A national training agency equips the robot cells of technical colleges, which also do contract assembly for local firms. It buys by open tender. The colleges need a small soft pneumatic finger gripper for light, easily marked parts: connectors, valves, thin trays and food samples. Robot arms of several makes are in use, and teaching staff do the repairs. The gripper must therefore fit standard arm faces, come off quickly for other tools, and let worn gripping parts be replaced with common hand tools. Cells are indoors, and equipment is wiped clean daily. Surfaces that touch the parts must suit food contact.

| Need | Target or limit |
|---|---|
| Quantity | 800 a year |
| Payload | 250 g, clean and dry |
| Part width | thin sheet to 15 mm |
| Clear opening | at least 18 mm |
| Force on each side of a part | at most 10 N |
| Air supply | −60 to +100 kPa, one tube of 6 mm outside diameter |
| Pace and life | 110 cycles a minute; 3 million cycles |
| Arm face | ISO 9409-1-50-4-M6; convertible to 40-4-M6 and 31.5-4-M5 without replacing the whole gripper |
| Arm face to fingertips | 115 to 150 mm, so that the wrist clears fixtures |
| Width | within a 75 mm circle, air tube excepted |
| Mass | at most 450 g |
| Tool change | one common hand tool; seats one way round; must not drop as soon as it is loosened |
| Price | at most €600 |

The designer's answer:

**What the pads must do**

A 250 g part weighs 0.25 × 9.81 = 2.45 N. Two pads hold it by friction. With silicone on a clean, dry part I take 0.8, so each pad must press with 2.45 / (2 × 0.8) = 1.5 N. The ceiling is 10 N. Thin sheet is the hard case for grip, because the fingers spend force on bending themselves shut. A 15 mm part is the hard case for marking.

I use two fingers. A third would centre round parts, but it has nothing to press on with a sheet or a long connector.

A smooth rubber tube with a stiff front would curl under pressure, but under vacuum it flattens more than it opens. I give each finger a folded back instead. Pressure lengthens the folds and closes the finger; vacuum draws them together and opens it. The rubber is hinge, actuator and return spring, so nothing slides and nothing needs grease.

The next choice is where the pads rest. I estimate that 100 kPa gives 5 N at a pad near its rest position, and that bending costs 0.6 N per millimetre.

- **Moulded 18 mm apart,** the fingers would need no vacuum. To pinch a sheet each pad must then move 9 mm, which costs 5.4 N and leaves nothing.
- **Moulded touching,** a 15 mm part spreads each pad 7.5 mm and feels 5 + 4.5 = 9.5 N, almost at the limit.
- **Moulded 5 mm apart,** the sheet still gets 5 − 2.5 × 0.6 = 3.5 N a pad, of which I count on 3 N, and the 15 mm part about 5 + 5 × 0.6 = 8 N.

I take 5 mm. The metal between the fingers agrees with it: two rim pockets reach 2.5 mm inward and leave a 2 mm web, so the gripping faces stand 7 mm apart, and each pad is 1 mm proud.

**The finger and its seal**

The finger is 30 mm wide and reaches 31 mm below its collar. The gripping wall is 3 mm thick in front of the chamber. Two folds rise to 18 mm, with flanks about 1.2 mm at their thinnest, so the bending happens there. The passage between the folds is an oval of 6 × 14 mm. The chamber ends 20.5 mm down, so the rubber behind the tip pad is solid. With the pad 25 mm below the effective hinge, the payload needs 1.5 × 25 = 38 N mm; 5 N gives about 120 N mm.

Food-grade silicone suits the contact and stretches enough to release its core. The mould parts in the finger's plane of symmetry. The core is three leaves, drawn one by one through the mouth. Both fingers are the same moulding, so the price carries one mould.

Bonding the fingers to metal would make every worn finger a workshop job. I trap a rim between two plates instead. The rim is 2.4 mm thick in a pocket of the same depth, and a 0.6 mm bead on it is squeezed by 0.6 / 3.0, a fifth, when the plates meet metal to metal. Screw torque therefore cannot crush the seal. Air that creeps over the rim as far as the bead pushes the finger down with at most 0.1 × 15.7 × 33.2 = 52 N, and the rim carries it: sheared over about 77 × 2.4 mm it sees 0.28 MPa, and such silicone stands several MPa. Lands 4 mm long enter the mouths and stop vacuum from drawing the necks in.

**One block for the air**

The upper plate and the air block are one piece of aluminium; split, they would need another seal. An M5 port on the side leads into one blind 4.2 mm gallery, and two 2.8 mm feeds run up to it through the lands. No drilling needs a plug. The fitting's 2.5 mm bore is the narrowest point, so the feeds do not set the pace. The straight fitting ends 31.2 mm from the tool axis.

At 800 a year I mill the block, bracket and clamp plate from 6061-T6 bar and turn the round pieces. Castings would still need every bore and sealing face machined, and the €600 would have to carry their tools. Aluminium also decides the mass: the coupler weighs roughly 100 g, and in steel it would add nearly 200 g and break the limit by itself. Anodising lets it be wiped daily.

**Reaching past the wrist, and coming off it**

Bolting the hand straight to the arm would leave the tips well short of 115 mm. A 50 mm stem brings them to 132 mm. Its shaft is 14 mm thick. For a knock of 10 N at the tips, 115 mm below the shaft's top, the stress is 1150 / 265 = 4.3 MPa; 6061-T6 yields at about 240 MPa, so strength is no issue. A saddle bracket under the stem takes the air block between two cheeks.

The coupler stays on the arm. The three standard bolt circles lie so close together that their holes merge, so I make four scalloped slots. A separate spigot centres the coupler, and it is the one machined piece to change for another arm face.

A threaded stem would be cheap, but it would stop at any angle. Here a 3 mm index pin in the coupler finds a single slot in the stem's head. A stud on the stem enters the coupler, and an M8 × 1 screw comes in from the side. Its 90° cone meets a matching seat 0.3 mm lower and so lifts the head into its recess. At 0.8 N m, greased, the screw pushes with about 0.8 / (0.15 × 0.008) = 670 N; after friction on the cone about 550 N of lift remains. I estimate 0.7 GPa at the contact, which would dent aluminium, so stud and screw are 42CrMo4.

The screw's point stands 3.5 mm inside the stud's rim. With a 1 mm pitch, the tool cannot drop before 3.5 turns back. An O-ring squeezed by a fifth brakes the screw.

**Putting it together and changing a finger**

The folds are pinched flat and the fingers pulled through the clamp plate. The air block goes on with eight M3 screws, then the fitting, and I test for leaks at both pressures. The stud is screwed to the stem and the bracket to its foot. The block slides between the cheeks and takes one M3 screw from each side. The spigot goes on the coupler and the coupler on the arm; the stem is pushed home and locked.

The eight clamp screws lie outside the stem's foot, so a key reaches them from above and the fingers can be changed without taking the stem apart. The 6 × 4 mm polyurethane tube pushes in by hand and hangs in a slack loop up to the arm. The gripper has no cable; the valve on the arm needs one from the controller.

**Against the brief**

- **Payload:** to be tested. The estimate is 4.8 N of hold on sheet and 8 N on a 5 mm part, against 2.45 N. On sheet that fails if friction falls below 0.41, so oily parts are excluded, or if the arm lifts with more than (4.8 − 2.45) / 0.25 = 9.4 m/s².
- **Part width and force:** width missed at the thick end by the lower estimate under "Opening". At −60 kPa the pads' upper edges stand only 5 + 2 × 4.4 = 13.8 mm apart, so a 15 mm part does not go in until the folds are reworked as described there. Force to be tested; about 8 N a side on a 15 mm part.
- **Opening:** missed by the lower of two estimates. The higher gives 21 mm at the tips at −50 kPa, but just under 18 mm, 17.6, at the pads' upper edges. These open by about (17.6 − 5) / 50 = 0.25 mm for each kPa, so 18 mm needs about −52 kPa, and the supply goes to −60. My pad forces promise less: −60 kPa pulls with 0.6 × 5 = 3 N, which opens the pads only to 5 + 2 × 3 / 0.6 = 15 mm. This must be cured before release, and moulding the same fingers farther apart is not enough. The pads' upper edges, 22 mm below the hinge, move only 5 × 22 / 25 = 4.4 mm each, so 18 mm there needs pads 18 − 2 × 4.4 = 9.2 mm apart. A sheet would then get 5 − 4.6 × 0.6 = 2.2 N a pad. With 0.5 N kept back, as before, the hold is 2 × 0.8 × 1.7 = 2.7 N, and an arm that lifts with more than (2.7 − 2.45) / 0.25 = 1 m/s² drops the part. Folds that bend more easily have to be worked out, and with them the distance, and both tried on moulded fingers; the model has neither.
- **Air supply:** met for the tube, one of 6 mm for both fingers; sealing at −60 and +100 kPa is to be tested.
- **Pace:** to be tested; a cycle has 0.55 s.
- **Life:** to be tested, and my main doubt. I estimate 24 to 29% stretch at full pressure, and I have no life figure at that strain.
- **Food contact:** to be tested on the cured silicone.
- **Arm faces:** met for 50-4-M6, which the coupler fits as it is. For the other two it has the holes, but their spigots of 25 and 20 mm are not in the model yet and must be drawn before release. They go in the box, turned like the first, with four M5 × 12 screws and a 5 mm dowel for 31.5-4-M5.
- **Length:** met, 132 mm.
- **Width:** met, 65 mm over the coupler.
- **Mass:** met by estimate for the gripper as drawn, about 360 g against 450 g. The valve on the arm is not in that; if the buyer counts it, 90 g are left for it, and one has to be picked to suit.
- **Tool change:** met; one screwdriver, one way round, 3.5 turns before release.
- **Finger replacement:** met, with one hexagon key.
- **Daily wiping:** to be tested. The blackened steel stud and screw rely on their grease.
- **Quantity:** met; 800 a year is under four grippers a working day, so bar stock suits it and the one mould has to give seven or eight fingers a day.
- **Price:** not costed. One finger mould, metal from bar and no motor serve it; the valve on the arm, its pressure switch and the two further spigots have to be counted in.

Two trade-offs remain. A 250 g part thinner than about 5 + 2 × 1.5 / 0.6 = 10 mm is held only while the air pressure lasts. So that it does not fall on someone when the supply fails, the gripper must not be released without a valve in its tube, on the arm, that shuts when the power or the controller's air supply fails, but not when the controller empties the tube to open the fingers, and traps the air in them; how long they then hold, and whether the valve slows the pace, has to be tested. I choose a two-way solenoid valve, direct-acting and closed without current, with a bore of at least 2.5 mm and push-in ends for the tube. It goes in the box and is strapped to the arm, just past the point where the model's tube ends. Its inlet faces the fingers, so that their pressure keeps it shut. The controller feeds it through a pressure switch, also in the box, on the compressed air that enters the controller, set above 100 kPa, and after a failure opens it only when the tube is back at gripping pressure. Valve and switch are still missing from the model. The tube loop reaches about 140 mm from the tool axis on one side.

design.py (build123d, millimetres) builds the pieces and their assembly, and ends with product, the parts list, where each made piece names the folder of its shop programs. Its other words: bodies: what moves as one, the first standing still; joins: how the copies of a body hold; joints: a tree, each at 0 in the pose drawn; after: joints that move first; loose: taken away before the rest moves; flexible: thin and springy; order: each copy with the way it comes from, and how far; show: about six seconds of the product at work; stands: false if it is held, hung or bolted down; mounted: what a wall, door or bench holds; prop: only held or worked on; flexes: a piece that bends as the hinge; hosted: borne by the machine named in part_of; bends: pressed aside as the other moves; part_of: the larger machine; carries: the load of its use; yearly: how many are made in a year; spec: the ratings, loads, sizes and flows of such a product; drives: what moves each axis; tools: tool points with their payload.

FILE: design.py
"""Compact two-finger soft pneumatic gripper: fingers 30 wide, 250 g payload, -60 to +100 kPa."""

import functools
import math

from build123d import *


UP = (Align.CENTER, Align.CENTER, Align.MIN)
DOWN = (Align.CENTER, Align.CENTER, Align.MAX)
EDGE, REAM_LEAD, TAP_LEAD = 0.4, 0.3, 0.2  # broken edges and lead-ins
FIT = 0.04  # play of a pilot, off the shaft
REAM_STOCK = 0.2  # a reamed hole is drilled this much smaller
REAM_CLEAR = 0.6  # and this much deeper
PITCH = {2: 0.4, 3: 0.5, 4: 0.7, 5: 0.8, 6: 1.0, 8: 1.0}  # M8 is fine
TAP_DRILL = {2: 1.6, 3: 2.5, 4: 3.3, 5: 4.2, 8: 7}
CLEAR = {2: 2.4, 3: 3.4, 4: 4.5, 5: 5.5, 6: 6.6}
HEAD_D = {2: 3.8, 3: 5.5, 4: 7, 5: 8.5, 6: 10}  # ISO 4762
KEY_AF = {2: 1.5, 3: 2.5, 4: 3, 5: 4, 6: 5}

# Coupler: ISO 9409-1-50-4-M6; with a spigot of 25 it fits 40-4-M6, and with one of 20, and no washers, 31.5-4-M5
COUPLER_D, COUPLER_H, COUPLER_EDGE = 65, 16, 0.5
FLANGE_PATTERNS = [(25, 6, 11.5), (20, 6, 11.5), (15.75, 5, 9)]  # bolt radius, screw, counterbore
FLANGE_ANGLE = 45
FLANGE_GRIP = 5  # metal under the washers: on every bolt circle the heads stay 1.4 or more over the stem's seat
FLANGE_DOWELS = [(25, 6), (-20, 6), (15.75, 5)]  # x, H7 hole
DOWEL_DEPTH = 2
FLANGE_DOWEL_L, FLANGE_DOWEL_PROUD = 8, 2.4  # pressed 5.6 into the arm; both its ends are clear of the holes' floors
FLANGE_SCREW = (6, 14)
WASHER_D, WASHER_BORE, WASHER_T = 11, 6.4, 1.6  # ISO 7092 M6
RECESS_D, RECESS_DEPTH = 39.4, 2
COUPLER_FLOOR = 3  # over the stud
LOCK_Z, LOCK_BORE, LOCK_BORE_END = 8, 9, 21  # under the top face; the bore ends this far from the axis
INDEX_X, INDEX_L, INDEX_PROUD = -15, 10, 0.5  # the index pin is fast in the coupler, and the stem's head has only one opening for it

# Spigot: 31.5 g6 of ISO 9409-1, with the 0.01 that anodising adds
SPIGOT_D, SPIGOT_H, SPIGOT_HOLE = 31.47, 4, 7.5
SPIGOT_SCREW, SPIGOT_SCREW_Y = (2, 4), 7  # their counterbores leave a wall of 0.9 in the spigot of 20
SPIGOT_CBORE, SPIGOT_CBORE_DEPTH = 4.2, 2.9
PILOT_D, PILOT_H, PILOT_DEPTH = 10, 2, 2.5  # of spigot and stud

# Stud and locking screw: 42CrMo4 as sold, 30 HRC. Stud, seat, cone and thread are greased; the tool is pushed home, then locked with 0.8 N m.
# The screw's cone nests in a seat of the same angle that lies a little lower, and so draws the stem's head into its recess with 550 N, at 0.7 GPa.
# Its dog point stands in the stud's square neck: the tool can't drop before 3.5 turns back, and an O-ring in the head brakes the screw all that way.
STUD_D, STUD_H, STUD_NECK, STUD_NECK_W = 20, 10.8, 12, 4
SEAT_D, SEAT_DROP = 7, 0.3  # 90 degrees, across the neck
STUD_SCREW, STUD_CBORE, STUD_CBORE_DEPTH = (5, 16), 9, 5.3
STUD_PIN_D, STUD_PIN_PRESS, STUD_PIN_HOLE = 2.5, 2.48, 2.6  # it turns the seat toward the screw
STUD_PIN_L, STUD_PIN_Y, STUD_PIN_PROUD, STUD_PIN_DEPTH = 6, 7.5, 2.4, 3
LOCK_HEAD_D, LOCK_HEAD_H, LOCK_SLOT_W, LOCK_SLOT_DEPTH = 8.6, 8, 1.6, 1.8
LOCK_THREAD, LOCK_L, LOCK_DOG_D, LOCK_DOG_L = 8, 24.5, 3, 1.8
LOCK_RELIEF_D, LOCK_RELIEF_W = 6.6, 2
BRAKE_RING, BRAKE_GROOVE_D, BRAKE_GROOVE_W, BRAKE_AT = (6.5, 1.5), 6.6, 2, 2.5  # squeezed by a fifth; its middle lies so far from the shoulder

# Stem
STEM_L, STEM_D, STEM_FILLET = 50, 14, 5
STEM_HEAD_D, STEM_HEAD_H = 39, 3
FOOT_D, FOOT_AF, FOOT_H = 40, 36, 6
STEM_TAP, STEM_DRILL = 13.5, 16  # depths from the head
PIN_D, PIN_PRESS = 3, 2.98  # pin, and the reamed hole that it is pressed into
PIN_SLOT_W, PIN_SLOT_L = 3.06, 3.5  # its mate is a radial slot, so that pin and pilot don't fight
FOOT_PILOT_H = 12  # it runs through the bracket and centres the air block along the cheeks
FOOT_SCREW, FOOT_BOLT_R, FOOT_BOLT_ANGLE = (4, 10), 15, 135
FOOT_DOWEL_L, FOOT_DOWEL_PROUD, FOOT_DOWEL_DEPTH = 16, 3.5, 4.2  # pressed through the bracket: it clocks the stem and keys the air block

# Bracket
BRACKET_W, BRACKET_H, BRACKET_WEB, BRACKET_BEVEL = 34, 20.5, 8.5, 2
BRACKET_D = 36
CHEEK_END, CHEEK_SCREW, CHEEK_SCREW_Z = 11, (3, 8), 15
CHEEK_PLAY, CHEEK_HOLE = 0.06, 3.2  # the cheeks centre and clock the air block, which is held up against the web while their screws are tightened
FOOT_CBORE, FOOT_CBORE_DEPTH = 7.5, 4.3

# Air block, one piece with its cover plate
BLOCK_W, BLOCK_H, BLOCK_R, BLOCK_BEVEL, BLOCK_BLEND = 34, 16.5, 5, 0.8, 1
BLOCK_D = 30
BLOCK_SEAT_DEPTH, KEY_HOLE, KEY_DEPTH = 4, 3.3, 4.6  # for the stem's pilot and the foot dowel
BLOCK_SEAT_W, BLOCK_SEAT_L = 10.02, 10.5  # the seat is a slot that points at the cheeks, so that pilot and cheeks don't fight
PLATE_L, PLATE_W, COVER_T = 56, 50, 2.5
PLATE_SIDE, PLATE_END = 32, 17  # what the slanted corners leave of the long and the short edges
SIDE_SCALLOP_R, SIDE_SCALLOP, SIDE_LOBE_R = 11, 3.5, 3
END_SCALLOP_R, END_SCALLOP, END_LOBE_R = 6, 2.5, 1.5
CLAMP_SCREW = (3, 8)
CLAMP_HOLES = [(sx * x, sy * y) for x, y in ((11, 21.5), (22, 10.5)) for sx, sy in ((1, 1), (-1, 1), (-1, -1), (1, -1))]
PORT, PORT_Z = 5, 8  # M5 air port, over the cover plate
PORT_THREAD, GALLERY_L, FEED_D, FEED_X = 4.5, 27.5, 2.8, 8.9  # the full thread of ISO 16030
PORT_TAP = PORT_THREAD + 2.5 * PITCH[PORT]  # with the tap's lead
CHEEK_TAP, CHEEK_DRILL = 6.5, 8
LAND_H = 4  # the lands keep the finger mouths open under vacuum

# Clamp plate
CLAMP_T, COLLAR_H = 5.5, 4
COLLAR_L, COLLAR_W, COLLAR_R, COLLAR_TAPER = 36.5, 35, 5, 12  # at its underside; degrees
WINDOW_PLAY, WINDOW_R = 0.1, 1.6
POCKET_PLAY = 0.5  # room for the rim to bulge

# Finger: food-grade silicone of 70 Shore A, post-cured. Lengths run down the gripping face from the collar; depths run from that face to the back.
FINGER_GAP, FINGER_W, FINGER_L = 7, 30, 31  # at rest the pads stand 5 apart
WALL_T, WALL_R, TAPER_FROM, TIP_W = 2.6, 1.2, 20, 20
RIBS, RIB_W, RIB_H, RIB_L, RIB_R = (14.5, 19.5), 1.6, 0.7, 22, 0.5
PADS, PAD_R = [(5, 11.5, 0.5, 14), (25, FINGER_L, 1, 16)], 0.4  # from, to, height, width: a low field over the ribs, and the pad at the tip
NECK_DEPTH, NECK_HALF, SIDE_LEAN, BACK_R = 12.5, 14.7, 0.1, 5.3
RIM_W, RIM_T = 2, 2.4
BEAD_W, BEAD_H = 1.2, 0.6  # rim and bead are squeezed by a fifth
NECK_L = CLAMP_T + COLLAR_H
FOLD_1, VALLEY, FOLD_2, FOLD_DEPTH, FOLD_HALF = 5.4, 11, 16.5, 18, 14.8
BELLOWS = [  # length, depth, half width
    (1 - NECK_L, NECK_DEPTH, NECK_HALF), (-2.5, NECK_DEPTH, NECK_HALF), (0, 12.4, 14), (1.4, NECK_DEPTH, 13.6),
    (2.7, 15.2, 14.3), (3.9, 17.3, 14.7), (FOLD_1, FOLD_DEPTH, FOLD_HALF), (6.9, 17.3, 14.7), (8, 15.1, 13.2),
    (9.8, 11.8, 11.1), (VALLEY, 10.8, 10.2), (12.2, 11.8, 11.1),
    (13.9, 15.1, 13.2), (15, 17.3, 14.7), (FOLD_2, FOLD_DEPTH, FOLD_HALF), (18, 17.3, 14.7), (19.1, 15.3, 14.2),
    (20.7, 12, 12.6), (22, 10.9, 12.1), (25, 9, 11.5), (27.7, 5.8, 10.5), (FINGER_L, 3.3, 9.3)]  # wedge tip
MOUTH_DEPTH, MOUTH_HALF = 10.5, 10.8
GRIP_T, CHAMBER_FRONT_R, CHAMBER_BACK_R = 3, 3, 4  # the gripping wall is thicker in front of the chamber than at its edges
# A pocket in each fold. The folds' flanks, 1.2 to 1.6 thick, do the bending; the passage between them is an oval with sides of 3, which keeps its
# shape, and the blind end is round. At 100 kPa the rubber stretches by 24% on a part of 5 mm, and by 29% on thin sheet.
CHAMBER = [  # length, front, depth, half width
    (-1 - NECK_L, GRIP_T, MOUTH_DEPTH, MOUTH_HALF), (0.5, GRIP_T, MOUTH_DEPTH, MOUTH_HALF), (2.9, GRIP_T, 11.4, 11.2),
    (3.9, GRIP_T, 14.8, 12.5), (4.7, GRIP_T, 16.1, 13), (FOLD_1, GRIP_T, 16.4, 13.2), (6.1, GRIP_T, 16.1, 12.9), (6.7, GRIP_T, 15, 11.9),
    (7.4, GRIP_T, 12.5, 9.5), (8.6, GRIP_T, 9.7, 7.7), (VALLEY, GRIP_T, 9, 7), (13.3, GRIP_T, 9.7, 7.7), (14.5, GRIP_T, 12.5, 9.5),
    (15.1, GRIP_T, 14.7, 11.8), (15.7, GRIP_T, 15.8, 12.8), (FOLD_2, GRIP_T, 16, 13.1), (17.3, GRIP_T, 15.8, 12.9), (17.9, GRIP_T, 14.7, 12.2),
    (18.6, 3.2, 12.3, 10.6), (19.6, 3.7, 9.5, 8.8), (20.3, 4.6, 8.2, 7.5), (20.5, 5.3, 7.4, 6.7)]
BEND_AT = 3  # 28 over the tip
BEND_SHUT, BEND_GRIP, BEND_OPEN = -5.1, 7.5, 16.4  # degrees: the pads touch under pressure, hold the workpiece, and stand 21 apart under vacuum

# Push-in fitting M5 for 6 mm tube, and the tube
FITTING_AF, FITTING_HEX_H, FITTING_D, FITTING_H, FITTING_THREAD_L, FITTING_BORE = 10, 7, 9.8, 10.4, 4.2, 2.5
GASKET_D, GASKET_T = 8, 0.7
JAW_BORE, JAW_D, JAW_L, JAW_SLIT = 5.8, 8.6, 1.5, 0.5  # the release ring's collet bites the tube
SLEEVE_D, SLEEVE_IN, RING_D, RING_GAP, RING_T = 7.8, 4, 9.6, 1.6, 1.5
TUBE_D, TUBE_BORE, TUBE_STOP = 6, 4, 1
TUBE_PATH = [(0, 0), (-30, 0), (-114, -3.5), (-110, 84), (-119, 123)]
TUBE_BENDS = [300, 30, 200]

# Workpiece: a fuel injector, with a black cap and an O-ring at each end
INJECTOR_L, INJECTOR_CAP_D, INJECTOR_CAP_L, INJECTOR_CORE_D, INJECTOR_CORD = 61, 9.4, 2.8, 5, 3.4
INJECTOR_STEPS = [(11, 8.5), (10, 14.5), (14.5, 25), (15.5, 42), (12.5, 49.5), (10.5, 50.7), (12.5, 54.8)]  # diameter, down to
INJECTOR_LEAN, INJECTOR_X, INJECTOR_DROP, INJECTOR_FEED = 4, 0.4, 17, 40
PLUG_AT, PLUG_ANGLE, PLUG_L, PLUG_W, PLUG_T, PLUG_WALL, PLUG_DEPTH = 32, 38, 23.5, 14, 12.5, 1.5, 9
TAB_AT, TAB_L, TAB_T = 47.5, 10.5, 4
LATCH_L, LATCH_W, LATCH_H = 6, 4, 1.5
FLUTE_W, FLUTE_DEPTH = 4, 0.8

# Heights over the floor
Z_ROOT = INJECTOR_DROP + INJECTOR_L
Z_SEAM = Z_ROOT + NECK_L
Z_PORT = Z_SEAM + COVER_T + PORT_Z
Z_FOOT = Z_SEAM + COVER_T + BLOCK_H + BRACKET_WEB
Z_HEAD = Z_FOOT + STEM_L
Z_FLANGE = Z_HEAD + COUPLER_H - RECESS_DEPTH
CHEEK_HOLE_Z = COVER_T + BLOCK_H + BRACKET_WEB - CHEEK_SCREW_Z  # in the air block
Z_INDEX = Z_HEAD - STEM_HEAD_H - INDEX_PROUD
INDEX_DEPTH = Z_INDEX + INDEX_L - Z_HEAD  # in the coupler
SEAT_Z = Z_FLANGE - LOCK_Z - Z_HEAD - SEAT_DROP  # in the stud
SEAT_POINT_R = (STUD_D - FIT - SEAT_D) / 2
LOCK_TIP_R = SEAT_POINT_R + SEAT_DROP + LOCK_DOG_D / 2 - LOCK_DOG_L  # cone and seat lie together along their tops
LOCK_CONE_END = LOCK_DOG_L + (LOCK_THREAD - LOCK_DOG_D) / 2
LOCK_SHOULDER = LOCK_L - LOCK_HEAD_H


def polar(radius, angle):
    return radius * math.cos(math.radians(angle)), radius * math.sin(math.radians(angle))


FOOT_HOLES = [polar(FOOT_BOLT_R, FOOT_BOLT_ANGLE + turn) for turn in (0, 180)]
FOOT_DOWEL_ANGLE = FOOT_BOLT_ANGLE - 90
FOOT_DOWEL = polar(FOOT_BOLT_R, FOOT_DOWEL_ANGLE)
SPIGOT_HOLES = [(0, SPIGOT_SCREW_Y), (0, -SPIGOT_SCREW_Y)]
FLANGE_ANGLES = [FLANGE_ANGLE + 90 * k for k in range(4)]
FINGER_PLACES = [Rot(0, 0, turn) * Pos(FINGER_GAP / 2, 0, 0) for turn in (0, 180)]


def point_length(d, angle=140):
    """Length of a drill's point."""
    return d / 2 / math.tan(math.radians(angle / 2))


def hole_tool(*steps, lead=EDGE, point=False):
    """A hole down from z = 0 in steps of (diameter, depth), with its lead-in and the drill's point."""
    first, (last, depth) = steps[0][0] / 2, steps[-1]
    outline, top = [(0, 0), (first + lead, 0)], lead
    for d, end in steps:
        outline += [(d / 2, -top), (d / 2, -end)]
        top = end
    outline.append((0, -depth - point * point_length(last)))
    with BuildPart(mode=Mode.PRIVATE) as tool:
        with BuildSketch(Plane.XZ):
            Polygon(*dict.fromkeys(outline), align=None)
        revolve(axis=Axis.Z)
    return tool.part


def reamed(d, depth, lead=REAM_LEAD):
    return hole_tool((d, depth), (round(d, 1) - REAM_STOCK, depth + REAM_CLEAR), lead=lead)


def pin_slot(at, angle):
    with BuildSketch(mode=Mode.PRIVATE) as slot:
        with Locations(at):
            SlotOverall(PIN_SLOT_L, PIN_SLOT_W, rotation=angle)
    return slot.sketch


def pilot_slot():
    with BuildSketch(mode=Mode.PRIVATE) as slot:
        SlotOverall(BLOCK_SEAT_L, BLOCK_SEAT_W, rotation=90)
    return slot.sketch


def tapped(d, depth, drilled):
    return hole_tool((d, depth), (TAP_DRILL[d], drilled), lead=TAP_LEAD, point=True)


def facing(origin, outward):
    """The place of a hole or screw on a face that looks that way."""
    return Plane(origin, z_dir=outward).location


def make_coupler():
    with BuildPart() as coupler:
        Cylinder(COUPLER_D / 2, COUPLER_H, align=DOWN)
        chamfer(coupler.edges().filter_by(GeomType.CIRCLE), COUPLER_EDGE)
        with Locations(facing((0, 0, -COUPLER_H), (0, 0, -1))):
            add(hole_tool((RECESS_D, RECESS_DEPTH)), mode=Mode.SUBTRACT)
        with Locations(facing((0, 0, RECESS_DEPTH - COUPLER_H), (0, 0, -1))):
            add(hole_tool((STUD_D, COUPLER_H - RECESS_DEPTH - COUPLER_FLOOR)), mode=Mode.SUBTRACT)
        add(hole_tool((PILOT_D, COUPLER_FLOOR)), mode=Mode.SUBTRACT)
        # three bolt patterns run together into four scalloped slots
        with BuildSketch():
            for radius, screw, _ in FLANGE_PATTERNS:
                with PolarLocations(radius, 4, FLANGE_ANGLE):
                    Circle(CLEAR[screw] / 2)
        extrude(amount=-COUPLER_H, mode=Mode.SUBTRACT)
        with BuildSketch(Plane.XY.offset(-FLANGE_GRIP)):
            for radius, _, counterbore in FLANGE_PATTERNS:
                with PolarLocations(radius, 4, FLANGE_ANGLE):
                    Circle(counterbore / 2)
        extrude(amount=-COUPLER_H, mode=Mode.SUBTRACT)
        for x, d in FLANGE_DOWELS:
            with Locations((x, 0)):
                add(reamed(d, DOWEL_DEPTH, TAP_LEAD), mode=Mode.SUBTRACT)
        with Locations(*SPIGOT_HOLES):
            add(hole_tool((SPIGOT_SCREW[0], COUPLER_FLOOR), lead=TAP_LEAD), mode=Mode.SUBTRACT)
        with Locations(facing((INDEX_X, 0, RECESS_DEPTH - COUPLER_H), (0, 0, -1))):
            add(reamed(PIN_PRESS, INDEX_DEPTH), mode=Mode.SUBTRACT)
        with Locations(facing((0, -COUPLER_D / 2, -LOCK_Z), (0, -1, 0))):
            add(hole_tool((LOCK_BORE, COUPLER_D / 2 - LOCK_BORE_END), (LOCK_THREAD, COUPLER_D / 2 - STUD_NECK / 2), lead=COUPLER_EDGE), mode=Mode.SUBTRACT)
    return coupler.part


def make_spigot():
    with BuildPart() as spigot:
        Cylinder(SPIGOT_D / 2, SPIGOT_H, align=UP)
        Cylinder((PILOT_D - FIT) / 2, PILOT_H, align=DOWN)
        ends = spigot.edges().filter_by(GeomType.CIRCLE).group_by(Axis.Z)
        chamfer(ends[0] + ends[-1], EDGE)
        with Locations((0, 0, SPIGOT_H)):
            add(hole_tool((SPIGOT_HOLE, SPIGOT_H + PILOT_H), lead=REAM_LEAD), mode=Mode.SUBTRACT)
            with Locations(*SPIGOT_HOLES):
                CounterBoreHole(CLEAR[SPIGOT_SCREW[0]] / 2, SPIGOT_CBORE / 2, SPIGOT_CBORE_DEPTH)
    return spigot.part


def make_stud():
    """It stands on z = 0, its seat toward -y."""
    with BuildPart() as stud:
        Cylinder((STUD_D - FIT) / 2, STUD_H, align=UP)
        Cylinder((PILOT_D - FIT) / 2, PILOT_H, align=DOWN)
        ends = stud.edges().filter_by(GeomType.CIRCLE).group_by(Axis.Z)
        chamfer(ends[0] + ends[-1], EDGE)
        with BuildSketch(Plane.XY.offset(SEAT_Z)):
            Circle(STUD_D)
            Circle(STUD_NECK / 2, mode=Mode.SUBTRACT)
        extrude(amount=STUD_NECK_W / 2, both=True, mode=Mode.SUBTRACT)
        with Locations(facing((0, -SEAT_POINT_R, SEAT_Z), (0, -1, 0))):
            Cone(0, SEAT_D, SEAT_D, align=UP, mode=Mode.SUBTRACT)
        with Locations((0, 0, STUD_H)):
            CounterBoreHole(CLEAR[STUD_SCREW[0]] / 2, STUD_CBORE / 2, STUD_CBORE_DEPTH)
        with Locations(facing((0, STUD_PIN_Y, 0), (0, 0, -1))):
            add(hole_tool((STUD_PIN_PRESS, SEAT_Z), lead=TAP_LEAD), mode=Mode.SUBTRACT)
    return stud.part


def make_locking_screw():
    """Its dog point stands on z = 0."""
    dog, r, head = LOCK_DOG_D / 2, LOCK_THREAD / 2, LOCK_HEAD_D / 2
    with BuildPart() as screw:
        with BuildSketch(Plane.XZ):
            Polygon((0, 0), (dog - EDGE, 0), (dog, EDGE), (dog, LOCK_DOG_L), (r, LOCK_CONE_END), (r, LOCK_SHOULDER), (head, LOCK_SHOULDER),
                    (head, LOCK_L - EDGE), (head - EDGE, LOCK_L), (0, LOCK_L), align=None)
            for d, width, middle in ((LOCK_RELIEF_D, LOCK_RELIEF_W, -LOCK_RELIEF_W / 2), (BRAKE_GROOVE_D, BRAKE_GROOVE_W, BRAKE_AT)):
                with Locations((d / 2, LOCK_SHOULDER + middle)):
                    Rectangle(head, width, align=(Align.MIN, Align.CENTER), mode=Mode.SUBTRACT)
        revolve(axis=Axis.Z)
        with Locations((0, 0, LOCK_L)):
            Box(2 * LOCK_HEAD_D, LOCK_SLOT_W, LOCK_SLOT_DEPTH, align=DOWN, mode=Mode.SUBTRACT)
    return screw.part


def make_stem():
    with BuildPart() as stem:
        Cylinder(FOOT_D / 2, FOOT_H, align=UP)
        Cylinder(STEM_D / 2, STEM_L, align=UP)
        with Locations((0, 0, STEM_L)):
            Cylinder(STEM_HEAD_D / 2, STEM_HEAD_H, align=DOWN)
        Cylinder((PILOT_D - FIT) / 2, FOOT_PILOT_H, align=DOWN)
        rounds = stem.edges().filter_by(GeomType.CIRCLE)
        fillet([e for e in rounds if abs(e.radius - STEM_D / 2) < 0.01], STEM_FILLET)
        ends = stem.edges().filter_by(GeomType.CIRCLE).group_by(Axis.Z)
        chamfer(ends[0] + ends[-1], EDGE)
        with BuildSketch():
            Circle(FOOT_D)
            Rectangle(FOOT_AF, FOOT_AF, mode=Mode.SUBTRACT)
        extrude(amount=FOOT_H, mode=Mode.SUBTRACT)
        with Locations((0, 0, STEM_L)):
            add(hole_tool((PILOT_D, PILOT_DEPTH), (STUD_SCREW[0], STEM_TAP), (TAP_DRILL[STUD_SCREW[0]], STEM_DRILL), point=True), mode=Mode.SUBTRACT)
            with Locations((0, STUD_PIN_Y)):
                add(hole_tool((STUD_PIN_HOLE, STUD_PIN_DEPTH), lead=TAP_LEAD, point=True), mode=Mode.SUBTRACT)
        with BuildSketch(Plane.XY.offset(STEM_L)):
            add(pin_slot((INDEX_X, 0), 0))
        extrude(amount=-STEM_HEAD_H, mode=Mode.SUBTRACT)
        chamfer(stem.edges(Select.LAST).group_by(Axis.Z)[-1], REAM_LEAD)
        with Locations(*[facing(at, (0, 0, -1)) for at in FOOT_HOLES]):
            add(hole_tool((FOOT_SCREW[0], FOOT_H), lead=TAP_LEAD), mode=Mode.SUBTRACT)
        with BuildSketch():
            add(pin_slot(FOOT_DOWEL, FOOT_DOWEL_ANGLE))
        extrude(amount=FOOT_DOWEL_DEPTH, mode=Mode.SUBTRACT)
        chamfer(stem.edges(Select.LAST).group_by(Axis.Z)[0], REAM_LEAD)
    return stem.part


def make_bracket():
    """A saddle that hangs from z = 0."""
    taper = (BRACKET_W - CHEEK_END) / 2
    with BuildPart() as bracket:
        with BuildSketch(Plane.XZ) as cheek:
            Rectangle(BRACKET_W, BRACKET_H, align=(Align.CENTER, Align.MAX))
            chamfer(cheek.vertices().group_by(Axis.Y)[0], taper)
        extrude(amount=BRACKET_D / 2, both=True)
        chamfer(bracket.edges().filter_by(Axis.X).group_by(Axis.Z)[-1], BRACKET_BEVEL)
        with Locations((0, 0, -BRACKET_WEB)):
            Box(BRACKET_W, BLOCK_D + CHEEK_PLAY, BRACKET_H, align=DOWN, mode=Mode.SUBTRACT)
        add(hole_tool((PILOT_D, BRACKET_WEB)), mode=Mode.SUBTRACT)
        with Locations(FOOT_DOWEL):
            add(hole_tool((PIN_PRESS, BRACKET_WEB), lead=REAM_LEAD), mode=Mode.SUBTRACT)
        with Locations(*[facing((*at, -BRACKET_WEB), (0, 0, -1)) for at in FOOT_HOLES]):
            CounterBoreHole(CLEAR[FOOT_SCREW[0]] / 2, FOOT_CBORE / 2, FOOT_CBORE_DEPTH, BRACKET_WEB)
        with Locations(facing((0, -BRACKET_D / 2, -CHEEK_SCREW_Z), (0, -1, 0))):
            Hole(CHEEK_HOLE / 2, BRACKET_D)
    return bracket.part


@functools.cache
def plate_outline():
    """Eight lobes for the screws, with a scallop in the middle of each edge."""
    with BuildSketch(mode=Mode.PRIVATE) as plate:
        corner = [(PLATE_L / 2, PLATE_END / 2), (PLATE_SIDE / 2, PLATE_W / 2)]
        half = corner + [(-x, y) for x, y in reversed(corner)]
        Polygon(*half, *[(-x, -y) for x, y in half], align=None)
        with GridLocations(0, PLATE_W + 2 * (SIDE_SCALLOP_R - SIDE_SCALLOP), 1, 2):
            Circle(SIDE_SCALLOP_R, mode=Mode.SUBTRACT)
        with PolarLocations(PLATE_L / 2 + END_SCALLOP_R - END_SCALLOP, 2):
            Circle(END_SCALLOP_R, mode=Mode.SUBTRACT)
        fillet([v for v in plate.vertices() if abs(v.Y) > PLATE_W / 2 - 0.01], SIDE_LOBE_R)
        fillet([v for v in plate.vertices() if abs(v.X) > PLATE_L / 2 - 0.01], END_LOBE_R)
    return plate.sketch


def finger_section(front, depth, half, front_r, back_r):
    """A section across the finger: widest at the gripping wall, its sides lean in toward a round-cornered back."""
    with BuildSketch(mode=Mode.PRIVATE) as section:
        back = half - SIDE_LEAN * (depth - front)
        Polygon((front, -half), (depth, -back), (depth, back), (front, half), align=None)
        fillet(section.vertices().group_by(Axis.X)[-1], back_r)
        fillet(section.vertices().group_by(Axis.X)[0], front_r)
    return section.sketch


def chamber_section(front, depth, half):
    """Where the chamber is shallow, its sides are all but half circles."""
    return finger_section(front, depth, half, min(CHAMBER_FRONT_R, 0.44 * (depth - front)), min(CHAMBER_BACK_R, 0.5 * (depth - front)))


@functools.cache
def mouth_outline():
    return chamber_section(GRIP_T, MOUTH_DEPTH, MOUTH_HALF)


@functools.cache
def neck_outline(margin):
    """What goes round the finger's neck at this distance."""
    with BuildSketch(mode=Mode.PRIVATE) as neck:
        add(finger_section(0, NECK_DEPTH, FINGER_W / 2 + SIDE_LEAN * WINDOW_R, WINDOW_R - WINDOW_PLAY, BACK_R))
        offset(amount=margin)
    return neck.sketch


def make_air_block():
    """The cover plate's sealing face lies on z = 0."""
    with BuildPart() as block:
        with BuildSketch():
            add(plate_outline())
            with Locations(*CLAMP_HOLES):
                Circle(CLEAR[CLAMP_SCREW[0]] / 2, mode=Mode.SUBTRACT)
        extrude(amount=COVER_T)
        with BuildSketch(Plane.XY.offset(COVER_T)):
            RectangleRounded(BLOCK_W, BLOCK_D, BLOCK_R)
        extrude(amount=BLOCK_H)
        fillet(block.edges(Select.LAST).group_by(Axis.Z)[0], BLOCK_BLEND)
        chamfer(block.edges().group_by(Axis.Z)[-1], BLOCK_BEVEL)
        with BuildSketch(Plane.XY.offset(COVER_T + BLOCK_H)):
            add(pilot_slot())
        extrude(amount=-BLOCK_SEAT_DEPTH, mode=Mode.SUBTRACT)
        chamfer(block.edges(Select.LAST).group_by(Axis.Z)[-1], REAM_LEAD)
        with Locations((*FOOT_DOWEL, COVER_T + BLOCK_H)):
            add(hole_tool((KEY_HOLE, KEY_DEPTH), lead=REAM_LEAD, point=True), mode=Mode.SUBTRACT)
        with BuildSketch():
            with Locations(*FINGER_PLACES):
                add(mouth_outline())
        extrude(amount=-LAND_H)
        chamfer(block.edges().group_by(Axis.Z)[0], EDGE)
        # one gallery from the port, and two equal feeds down through the lands
        with Locations(facing((-BLOCK_W / 2, 0, COVER_T + PORT_Z), (-1, 0, 0))):
            add(tapped(PORT, PORT_TAP, GALLERY_L), mode=Mode.SUBTRACT)
        with Locations(*[facing((x, 0, -LAND_H), (0, 0, -1)) for x in (FEED_X, -FEED_X)]):
            add(hole_tool((FEED_D, LAND_H + COVER_T + PORT_Z), lead=TAP_LEAD, point=True), mode=Mode.SUBTRACT)
        with Locations(*[facing((0, side * BLOCK_D / 2, CHEEK_HOLE_Z), (0, side, 0)) for side in (1, -1)]):
            add(tapped(CHEEK_SCREW[0], CHEEK_TAP, CHEEK_DRILL), mode=Mode.SUBTRACT)
    return block.part


def make_clamp_plate():
    """The collar's underside lies on z = 0."""
    with BuildPart() as plate:
        with BuildSketch():
            RectangleRounded(COLLAR_L, COLLAR_W, COLLAR_R)
        extrude(amount=COLLAR_H, taper=-COLLAR_TAPER)
        with BuildSketch(Plane.XY.offset(COLLAR_H)):
            add(plate_outline())
            with Locations(*CLAMP_HOLES):
                Circle(CLAMP_SCREW[0] / 2, mode=Mode.SUBTRACT)
        extrude(amount=CLAMP_T)
        with BuildSketch(Plane.XY.offset(NECK_L)):
            with Locations(*FINGER_PLACES):
                add(neck_outline(RIM_W + POCKET_PLAY))
        extrude(amount=-RIM_T, mode=Mode.SUBTRACT)
        with BuildSketch():
            with Locations(*FINGER_PLACES):
                add(neck_outline(WINDOW_PLAY))
        extrude(amount=NECK_L, mode=Mode.SUBTRACT)
        flats = [f for f in plate.faces().filter_by(Plane.XY) if min(abs(f.center().Z - z) for z in (0, NECK_L - RIM_T)) < 0.01]
        chamfer([e for f in flats for w in f.inner_wires() for e in w.edges()], EDGE)
    return plate.part


def across_finger(length):
    """The plane across the finger so far down its gripping face; x runs toward the back."""
    return Plane.XY.offset(-length)


def evenly(rows, count):
    """Rows at even steps, on curves that pass through the given ones and never overshoot them."""
    steps = [math.dist(a, b) for a, b in zip(rows, rows[1:])]
    rates = [[(v - u) / h for u, v in zip(a, b)] for a, b, h in zip(rows, rows[1:], steps)]
    slopes = [rates[0], *([2 * p * q / (p + q) if p * q > 0 else 0 for p, q in zip(a, b)] for a, b in zip(rates, rates[1:])), rates[-1]]
    for i in range(count):
        run, k = i * sum(steps) / (count - 1), 0
        while k < len(steps) - 1 and run > steps[k]:
            run, k = run - steps[k], k + 1
        t, h = run / steps[k], steps[k]
        yield [(1 - t) ** 2 * ((1 + 2 * t) * a + t * h * p) + t * t * ((3 - 2 * t) * b + (t - 1) * h * q)
               for a, b, p, q in zip(rows[k], rows[k + 1], slopes[k], slopes[k + 1])]


@functools.cache
def finger_skin():
    """The finger before it is hollowed: gripping wall, folded back, ribs, pads and rim."""
    wall = [(1 - NECK_L, FINGER_W), (TAPER_FROM, FINGER_W), ((TAPER_FROM + FINGER_L) / 2, (3 * FINGER_W + 2 * TIP_W) / 5), (FINGER_L, TIP_W)]
    with BuildPart() as skin:
        for length, width in evenly(wall, 24):
            with BuildSketch(across_finger(length)):
                RectangleRounded(WALL_T, width, WALL_R, align=(Align.MIN, Align.CENTER))
        loft()
        for length, depth, half in evenly(BELLOWS, 52):
            with BuildSketch(across_finger(length)):
                add(finger_section(WALL_T / 4, depth, half, WALL_R / 2, min(BACK_R, 0.55 * depth)))
        loft()
        with BuildSketch(Plane.XZ):
            with Locations(*[(0, -length) for length in RIBS]):
                RectangleRounded(2 * RIB_H, RIB_W, RIB_R)
        extrude(amount=RIB_L / 2, both=True)
        for start, end, height, width in PADS:
            with BuildSketch(across_finger(end)):
                RectangleRounded(2 * height, width, PAD_R)
            extrude(amount=end - start)
        with BuildSketch(Plane.XY.offset(NECK_L)):
            add(neck_outline(RIM_W))
        extrude(amount=-RIM_T)
        with BuildSketch(Plane.XY.offset(NECK_L)):
            add(neck_outline((RIM_W + BEAD_W) / 2))
            add(neck_outline((RIM_W - BEAD_W) / 2), mode=Mode.SUBTRACT)
        extrude(amount=BEAD_H)
        fillet(skin.edges().group_by(Axis.Z)[-1], BEAD_H - 0.1)
    return skin.part


@functools.cache
def finger_chamber():
    with BuildPart() as chamber:
        for length, *section in evenly(CHAMBER, 60):
            with BuildSketch(across_finger(length)):
                add(chamber_section(*section))
        loft()
    return chamber.part


def make_finger():
    """The gripping face passes through the origin, level with the collar's underside."""
    skin, chamber = finger_skin(), finger_chamber()
    with BuildPart() as finger:
        add(skin)
        add(chamber, mode=Mode.SUBTRACT)
    return finger.part


def make_cap_screw(d, length):
    """ISO 4762."""
    with BuildPart() as screw:
        Cylinder(HEAD_D[d] / 2, d, align=UP)
        Cylinder(d / 2, length, align=DOWN)
        ends = screw.edges().filter_by(GeomType.CIRCLE).group_by(Axis.Z)
        chamfer(ends[0] + ends[-1], d / 10)
        with BuildSketch(Plane.XY.offset(d)):
            RegularPolygon(KEY_AF[d] / 2, 6, major_radius=False)
        extrude(amount=-0.55 * d, mode=Mode.SUBTRACT)
    return screw.part


def make_dowel(d, length):
    """ISO 2338."""
    with BuildPart() as dowel:
        Cylinder(d / 2, length, align=UP)
        chamfer(dowel.edges().filter_by(GeomType.CIRCLE), d / 10)
    return dowel.part


def make_o_ring(bore, cord):
    with BuildPart() as ring:
        Torus((bore + cord) / 2, cord / 2)
    return ring.part


def make_flange_washer():
    with BuildPart() as washer:
        Cylinder(WASHER_D / 2, WASHER_T, align=UP)
        Hole(WASHER_BORE / 2)
    return washer.part


def make_fitting_body():
    """The hexagon's underside lies on z = 0."""
    with BuildPart() as body:
        Cylinder(FITTING_AF / math.sqrt(3), FITTING_HEX_H, align=UP)
        chamfer(body.edges().filter_by(GeomType.CIRCLE), 0.6)
        with BuildSketch():
            RegularPolygon(FITTING_AF / 2, 6, major_radius=False, rotation=30)
        extrude(amount=FITTING_HEX_H, mode=Mode.INTERSECT)
        Cylinder(FITTING_D / 2, FITTING_H, align=UP)
        Cylinder(PORT / 2, FITTING_THREAD_L, align=DOWN)
        ends = body.edges().filter_by(GeomType.CIRCLE).group_by(Axis.Z)
        chamfer(ends[0] + ends[-1], 0.3)
        Hole(FITTING_BORE / 2)
        with Locations((0, 0, FITTING_H)):
            CounterBoreHole(TUBE_D / 2, SLEEVE_D / 2, SLEEVE_IN, FITTING_H - TUBE_STOP)
        with Locations((0, 0, FITTING_H - SLEEVE_IN)):
            Cylinder(JAW_D / 2, JAW_L, align=UP, mode=Mode.SUBTRACT)
    return body.part


def make_fitting_ring():
    with BuildPart() as ring:
        with Locations((0, 0, FITTING_H + RING_GAP)):
            Cylinder(RING_D / 2, RING_T, align=UP)
            fillet(ring.edges().filter_by(GeomType.CIRCLE), EDGE)
            Cylinder(SLEEVE_D / 2, RING_GAP + SLEEVE_IN, align=DOWN)
            Hole(TUBE_D / 2 + 0.05)
        with BuildSketch(Plane.XY.offset(FITTING_H - SLEEVE_IN)):
            Circle(JAW_D / 2)
            Circle(JAW_BORE / 2, mode=Mode.SUBTRACT)
        extrude(amount=JAW_L)
        with Locations(*[Location((0, 0, FITTING_H - SLEEVE_IN), (0, 0, turn)) for turn in (0, 90)]):
            Box(RING_D, JAW_SLIT, SLEEVE_IN - JAW_SLIT, align=UP, mode=Mode.SUBTRACT)
    return ring.part


def make_fitting_gasket():
    with BuildPart() as gasket:
        Cylinder(GASKET_D / 2, GASKET_T, align=DOWN)
        Hole(PORT / 2)
    return gasket.part


def make_air_tube():
    """From its stop in the fitting, in a slack loop up to the arm."""
    with BuildPart() as tube:
        with BuildLine(Plane.XZ):
            FilletPolyline(*TUBE_PATH, radius=TUBE_BENDS)
        with BuildSketch(Plane.YZ):
            Circle(TUBE_D / 2)
            Circle(TUBE_BORE / 2, mode=Mode.SUBTRACT)
        sweep()
    return tube.part


def make_injector():
    """It hangs from z = 0."""
    out, down = polar(1, PLUG_ANGLE)
    plug = Plane((0, 0, -PLUG_AT), x_dir=(0, 1, 0), z_dir=(-out, 0, -down))
    with BuildPart() as injector:
        with Locations((0, 0, -INJECTOR_CAP_L)):
            Cylinder(INJECTOR_CORE_D / 2, INJECTOR_L - 2 * INJECTOR_CAP_L, align=DOWN)
        top = INJECTOR_CAP_L + INJECTOR_CORD
        for d, end in INJECTOR_STEPS:
            with Locations((0, 0, -top)):
                Cylinder(d / 2, end - top, align=DOWN)
            top = end
        (_, above), (d, below) = INJECTOR_STEPS[2:4]
        with Locations(*[(0, side * d / 2, -above) for side in (1, -1)]):
            Box(FLUTE_W, 2 * FLUTE_DEPTH, below - above, align=DOWN, mode=Mode.SUBTRACT)
        with BuildSketch(plug.offset(PLUG_L)):
            with Locations((0, -PLUG_T / 2)):
                Rectangle(LATCH_W, 2 * LATCH_H)
        extrude(amount=-LATCH_L)
        with BuildSketch(plug):
            RectangleRounded(PLUG_W, PLUG_T, 2)
        extrude(amount=PLUG_L)
        with BuildSketch(plug.offset(PLUG_L)):
            RectangleRounded(PLUG_W - 2 * PLUG_WALL, PLUG_T - 2 * PLUG_WALL, 1)
        extrude(amount=-PLUG_DEPTH, mode=Mode.SUBTRACT)
        with Locations((0, 0, -TAB_AT)):
            Box(TAB_L, TAB_T, TAB_T, align=(Align.MIN, Align.CENTER, Align.CENTER))
    return injector.part


def make_injector_end():
    # cap and O-ring as one, hanging from z = 0
    with BuildPart() as end:
        Cylinder(INJECTOR_CAP_D / 2, INJECTOR_CAP_L, align=DOWN)
        fillet(end.edges().group_by(Axis.Z)[-1], 1)
        with Locations((0, 0, 0.1 - INJECTOR_CAP_L - INJECTOR_CORD / 2)):
            Torus((INJECTOR_CORE_D + INJECTOR_CORD) / 2, INJECTOR_CORD / 2)
    return end.part

if __name__ == "__main__":
    finger, washer, injector_end = make_finger(), make_flange_washer(), make_injector_end()
    flange_screw, spigot_screw, foot_screw = make_cap_screw(*FLANGE_SCREW), make_cap_screw(*SPIGOT_SCREW), make_cap_screw(*FOOT_SCREW)
    cheek_screw, clamp_screw = make_cap_screw(*CHEEK_SCREW), make_cap_screw(*CLAMP_SCREW)
    bolts = [facing((*polar(FLANGE_PATTERNS[0][0], a), Z_FLANGE - FLANGE_GRIP), (0, 0, -1)) for a in FLANGE_ANGLES]
    port = Location((-BLOCK_W / 2 - GASKET_T, 0, Z_PORT), (0, -90, 0))
    lock = Location((0, -LOCK_TIP_R, Z_FLANGE - LOCK_Z), (90, 0, 0))
    workpiece = Location((INJECTOR_X, 0, Z_ROOT - INJECTOR_DROP), (0, INJECTOR_LEAN, 0))
    assembly = Compound(children=[
        Pos(0, 0, Z_FLANGE) * make_coupler(),  # Coupler-1
        Pos(0, 0, Z_FLANGE) * make_spigot(),  # Spigot-1
        *[Pos(*at, Z_FLANGE + SPIGOT_H - SPIGOT_CBORE_DEPTH) * spigot_screw for at in SPIGOT_HOLES],  # Spigot screw
        *[place * washer for place in bolts],  # Flange washer
        *[place * Pos(0, 0, WASHER_T) * flange_screw for place in bolts],  # Flange screw
        Pos(FLANGE_DOWELS[0][0], 0, Z_FLANGE - FLANGE_DOWEL_PROUD) * make_dowel(FLANGE_DOWELS[0][1], FLANGE_DOWEL_L),  # Flange dowel-1
        lock * make_locking_screw(),  # Locking screw-1
        lock * Pos(0, 0, LOCK_SHOULDER + BRAKE_AT) * make_o_ring(*BRAKE_RING),  # Brake ring-1
        Pos(0, 0, Z_HEAD) * make_stud(),  # Stud-1
        Pos(0, STUD_PIN_Y, Z_HEAD - STUD_PIN_PROUD) * make_dowel(STUD_PIN_D, STUD_PIN_L),  # Stud pin-1
        Pos(0, 0, Z_HEAD + STUD_H - STUD_CBORE_DEPTH) * make_cap_screw(*STUD_SCREW),  # Stud screw-1
        Pos(INDEX_X, 0, Z_INDEX) * make_dowel(PIN_D, INDEX_L),  # Index pin-1
        Pos(0, 0, Z_FOOT) * make_stem(),  # Stem-1
        Pos(*FOOT_DOWEL, Z_FOOT + FOOT_DOWEL_PROUD - FOOT_DOWEL_L) * make_dowel(PIN_D, FOOT_DOWEL_L),  # Foot dowel-1
        Pos(0, 0, Z_FOOT) * make_bracket(),  # Bracket-1
        *[facing((*at, Z_FOOT - BRACKET_WEB + FOOT_CBORE_DEPTH), (0, 0, -1)) * foot_screw for at in FOOT_HOLES],  # Foot screw
        *[facing((0, side * BRACKET_D / 2, Z_FOOT - CHEEK_SCREW_Z), (0, side, 0)) * cheek_screw for side in (-1, 1)],  # Cheek screw
        Pos(0, 0, Z_SEAM) * make_air_block(),  # Air block-1
        Pos(0, 0, Z_ROOT) * make_clamp_plate(),  # Clamp plate-1
        *[Pos(*at, Z_SEAM + COVER_T) * clamp_screw for at in CLAMP_HOLES],  # Clamp screw
        *[Pos(0, 0, Z_ROOT) * place * finger for place in FINGER_PLACES],  # Finger
        port * make_fitting_body(),  # Fitting body-1
        port * make_fitting_ring(),  # Fitting ring-1
        port * make_fitting_gasket(),  # Fitting gasket-1
        Pos(-BLOCK_W / 2 - GASKET_T - TUBE_STOP, 0, Z_PORT) * make_air_tube(),  # Air tube-1
        workpiece * make_injector(),  # Injector-1
        *[workpiece * place * injector_end for place in (Location(), Location((0, 0, -INJECTOR_L), (180, 0, 0)))],  # Injector end
    ])


def copies(name, count):
    return [f"{name}-{k + 1}" for k in range(count)]


ALU, STEEL = "aluminium 6061-T6", "alloy steel 42CrMo4"
FITTING = "push-in pneumatic fitting M5, 6 mm tube, straight, compact, for pressure and vacuum"
PAYLOAD, PRESSURE, FINGER_TORQUE = 0.25, 1, 0.12  # kg, bar, N m
ABOVE, BELOW, LEFT, FRONT, BEHIND = [0, 0, 1], [0, 0, -1], [-1, 0, 0], [0, -1, 0], [0, 1, 0]
INJECTOR = ["Injector-1", *copies("Injector end", 2)]
FINGERS = [("right finger", "Finger-1", 1), ("left finger", "Finger-2", -1)]


def thread(d, start, end, male=False):
    return {"male": male, "d": d, "pitch": PITCH[d], "from": list(start), "to": list(end)}


def both(angle):
    return {"right finger": angle, "left finger": angle}


product = {
    "name": "Soft pneumatic two-finger gripper",
    "yearly": 800,
    "part_of": "robot arm",
    "stands": False,
    "mounted": ["Coupler-1", "Flange dowel-1"],
    "pieces": {
        "Coupler": {"folder": "coupler", "material": ALU, "finish": "aluminium", "threads": [thread(LOCK_THREAD, (0, -LOCK_BORE_END, -LOCK_Z), (0, -STUD_D / 2, -LOCK_Z))]},
        "Spigot": {"folder": "spigot", "material": ALU, "finish": "aluminium"},
        "Stem": {"folder": "stem", "material": ALU, "finish": "aluminium"},
        "Bracket": {"folder": "bracket", "material": ALU, "finish": "aluminium"},
        "Air block": {"folder": "air_block", "material": ALU, "finish": "aluminium"},
        "Clamp plate": {"folder": "clamp_plate", "material": ALU, "finish": "black anodised"},
        "Stud": {"folder": "stud", "material": STEEL, "finish": "blackened steel"},
        "Locking screw": {"folder": "locking_screw", "material": STEEL, "finish": "blackened steel",
                          "threads": [thread(LOCK_THREAD, (0, 0, LOCK_CONE_END), (0, 0, LOCK_SHOULDER - LOCK_RELIEF_W), True)]},
        "Finger": {"folder": "finger", "material": "silicone", "finish": "#0b3fa8 silicone rubber"},
        # every cap screw goes in with medium threadlocker
        "Spigot screw": {"bought": "ISO4762 M%gx%g" % SPIGOT_SCREW, "finish": "stainless steel"},
        "Flange screw": {"bought": "ISO4762 M%gx%g" % FLANGE_SCREW, "hosted": True},
        "Stud screw": {"bought": "ISO4762 M%gx%g" % STUD_SCREW, "finish": "stainless steel"},
        "Foot screw": {"bought": "ISO4762 M%gx%g" % FOOT_SCREW, "finish": "stainless steel"},
        "Cheek screw": {"bought": "ISO4762 M%gx%g" % CHEEK_SCREW, "finish": "stainless steel"},
        "Clamp screw": {"bought": "ISO4762 M%gx%g" % CLAMP_SCREW, "finish": "stainless steel"},
        "Flange washer": {"bought": "plain washer M6, ISO 7092, 6.4 x 11 x 1.6", "material": "stainless steel", "finish": "stainless steel", "grams": 0.8},
        "Flange dowel": {"bought": f"ISO2338 {FLANGE_DOWELS[0][1]}x{FLANGE_DOWEL_L}"},
        "Index pin": {"bought": f"ISO2338 {PIN_D}x{INDEX_L}"},
        "Foot dowel": {"bought": f"ISO2338 {PIN_D}x{FOOT_DOWEL_L}"},
        "Stud pin": {"bought": f"ISO2338 {STUD_PIN_D}x{STUD_PIN_L}"},
        "Brake ring": {"bought": "ORING %gx%g" % BRAKE_RING},
        "Fitting body": {"bought": FITTING, "material": "brass", "finish": "brass", "grams": 4.6, "threads": [thread(PORT, (0, 0, -GASKET_T), (0, 0, -FITTING_THREAD_L), True)]},
        "Fitting ring": {"bought": FITTING, "material": "pom", "finish": "#b9bcae plastic", "grams": 0.2, "flexible": True},
        "Fitting gasket": {"bought": FITTING, "material": "rubber NBR", "finish": "black rubber", "grams": 0.1},
        "Air tube": {"bought": "polyurethane air tube 6 x 4", "material": "TPU", "finish": "clear", "grams": 4.3, "flexible": True},  # cut off where it is tied to the arm; it runs on to the controller
        "Injector": {"bought": "fuel injector", "prop": True, "finish": "#d9502b plastic", "grams": 28},
        "Injector end": {"bought": "fuel injector", "prop": True, "finish": "black rubber", "grams": 1},
    },
    "bodies": {"gripper": ["Coupler-1"], "right finger": ["Finger-1"], "left finger": ["Finger-2"], "workpiece": INJECTOR},
    "joins": [["Index pin-1", "Coupler-1", "press"], ["Stud pin-1", "Stud-1", "press"], ["Foot dowel-1", "Bracket-1", "press"], ["Fitting ring-1", "Air tube-1", "clamp"]],
    "bends": [[copy, part] for _, copy, _ in FINGERS for part in INJECTOR[:2]],
    "joints": [
        # a finger curls along both folds
        *[{"name": name, "type": "hinge", "on": "gripper", "moves": name, "flexes": copy, "range": [BEND_SHUT, BEND_OPEN],
           "at": [side * (FINGER_GAP + WALL_T) / 2, 0, Z_ROOT - BEND_AT], "axis": [0, -side, 0]} for name, copy, side in FINGERS],
        {"name": "feed", "type": "slide", "on": "gripper", "moves": "workpiece", "at": [0, 0, Z_ROOT - INJECTOR_DROP], "axis": BEHIND,
         "range": [0, INJECTOR_FEED], "loose": True, "after": both(BEND_OPEN)}],
    # Supply: one air line of -60 to +100 kPa from the controller, through tube, fitting, gallery and feeds into both fingers. There are no electrics.
    # At 100 kPa a pad presses on a part of 5 mm with 5 N, 25 mm under the hinge: 0.12 N m. With a friction of 0.8 the pair holds 8 N, three times
    # the payload, and 4.8 N on thin sheet. The rubber adds 0.6 N for each mm that a pad is spread. The pads meet at 20 kPa and stand 21 apart at -50 kPa.
    "drives": [{"joint": name, "by": ["Air block-1", copy], "rated": FINGER_TORQUE, "peak": FINGER_TORQUE, "speed": 90, "brake": False} for name, copy, _ in FINGERS],
    "tools": [{"on": "Finger-1", "at": [0, 0, Z_ROOT - FINGER_L], "payload_kg": PAYLOAD}],
    "carries": [{"on": copies("Finger", 2), "newtons": round(PAYLOAD * 9.81, 1)}],
    "order": [
        {"put": ["Flange dowel-1"]},  # in the arm's flange
        {"group": "arm half", "steps": [
            {"put": ["Coupler-1"]},
            {"put": ["Index pin-1"], "from": BELOW, "travel": 12},
            {"put": ["Spigot-1"], "from": ABOVE, "travel": 10},
            {"put": copies("Spigot screw", 2), "from": ABOVE, "travel": 12}]},
        {"put": ["@arm half"], "from": BELOW, "travel": 15},
        {"put": copies("Flange washer", 4), "from": BELOW, "travel": 15},
        {"put": copies("Flange screw", 4), "from": BELOW, "travel": 30},
        {"group": "hand", "steps": [
            {"put": ["Clamp plate-1"]},
            {"put": copies("Finger", 2), "from": ABOVE, "travel": 45},  # the hollow folds are pinched flat to pass the windows
            {"put": ["Air block-1"], "from": ABOVE, "travel": 15},
            {"put": copies("Clamp screw", 8), "from": ABOVE, "travel": 25},
            {"put": ["Fitting body-1", "Fitting ring-1", "Fitting gasket-1"], "from": LEFT, "travel": 20}]},
        {"group": "tool", "steps": [
            {"put": ["Stem-1"]},
            {"group": "pinned stud", "steps": [{"put": ["Stud-1"]}, {"put": ["Stud pin-1"], "from": BELOW, "travel": 8}]},
            {"put": ["@pinned stud"], "from": ABOVE, "travel": 12},
            {"put": ["Stud screw-1"], "from": ABOVE, "travel": 25},
            {"group": "saddle", "steps": [{"put": ["Bracket-1"]}, {"put": ["Foot dowel-1"], "from": ABOVE, "travel": 15}]},
            {"put": ["@saddle"], "from": BELOW, "travel": 15},
            {"put": copies("Foot screw", 2), "from": BELOW, "travel": 30},
            {"put": ["@hand"], "from": BELOW, "travel": 20},
            {"put": ["Cheek screw-1"], "from": FRONT, "travel": 18},
            {"put": ["Cheek screw-2"], "from": BEHIND, "travel": 18}]},
        {"put": ["@tool"], "from": BELOW, "travel": 20},
        {"group": "lock", "steps": [{"put": ["Locking screw-1"]}, {"put": ["Brake ring-1"], "from": FRONT, "travel": 8}]},
        {"put": ["@lock"], "from": FRONT, "travel": 28},
        {"put": ["Air tube-1"], "from": LEFT, "travel": 18},
        {"put": INJECTOR, "from": BEHIND, "travel": INJECTOR_FEED}],
    "show": [
        {"move": both(BEND_OPEN), "seconds": 0.8},
        {"move": {"feed": INJECTOR_FEED}, "seconds": 1},
        {"move": both(BEND_SHUT), "seconds": 1.2},
        {"move": both(BEND_OPEN), "seconds": 1.2},
        {"move": {"feed": 0}, "seconds": 1},
        {"move": both(BEND_GRIP), "seconds": 0.8}],
    "spec": {
        "grams": 360,
        "size": [None, COUPLER_D, None],
        "mates": [["Coupler-1", "PCD 50"]],
        "loads": [{"in": copy, "bar": PRESSURE} for copy in ("Air block-1", *copies("Finger", 2))],
        "flows": [{"of": "air", "bar": PRESSURE, "bore": FITTING_BORE, "in": [-BLOCK_W / 2 - GASKET_T - 2 * TUBE_STOP, 0, Z_PORT],
                   "out": [side * FEED_X, 0, Z_ROOT - FOLD_1]} for _, _, side in FINGERS]},
}
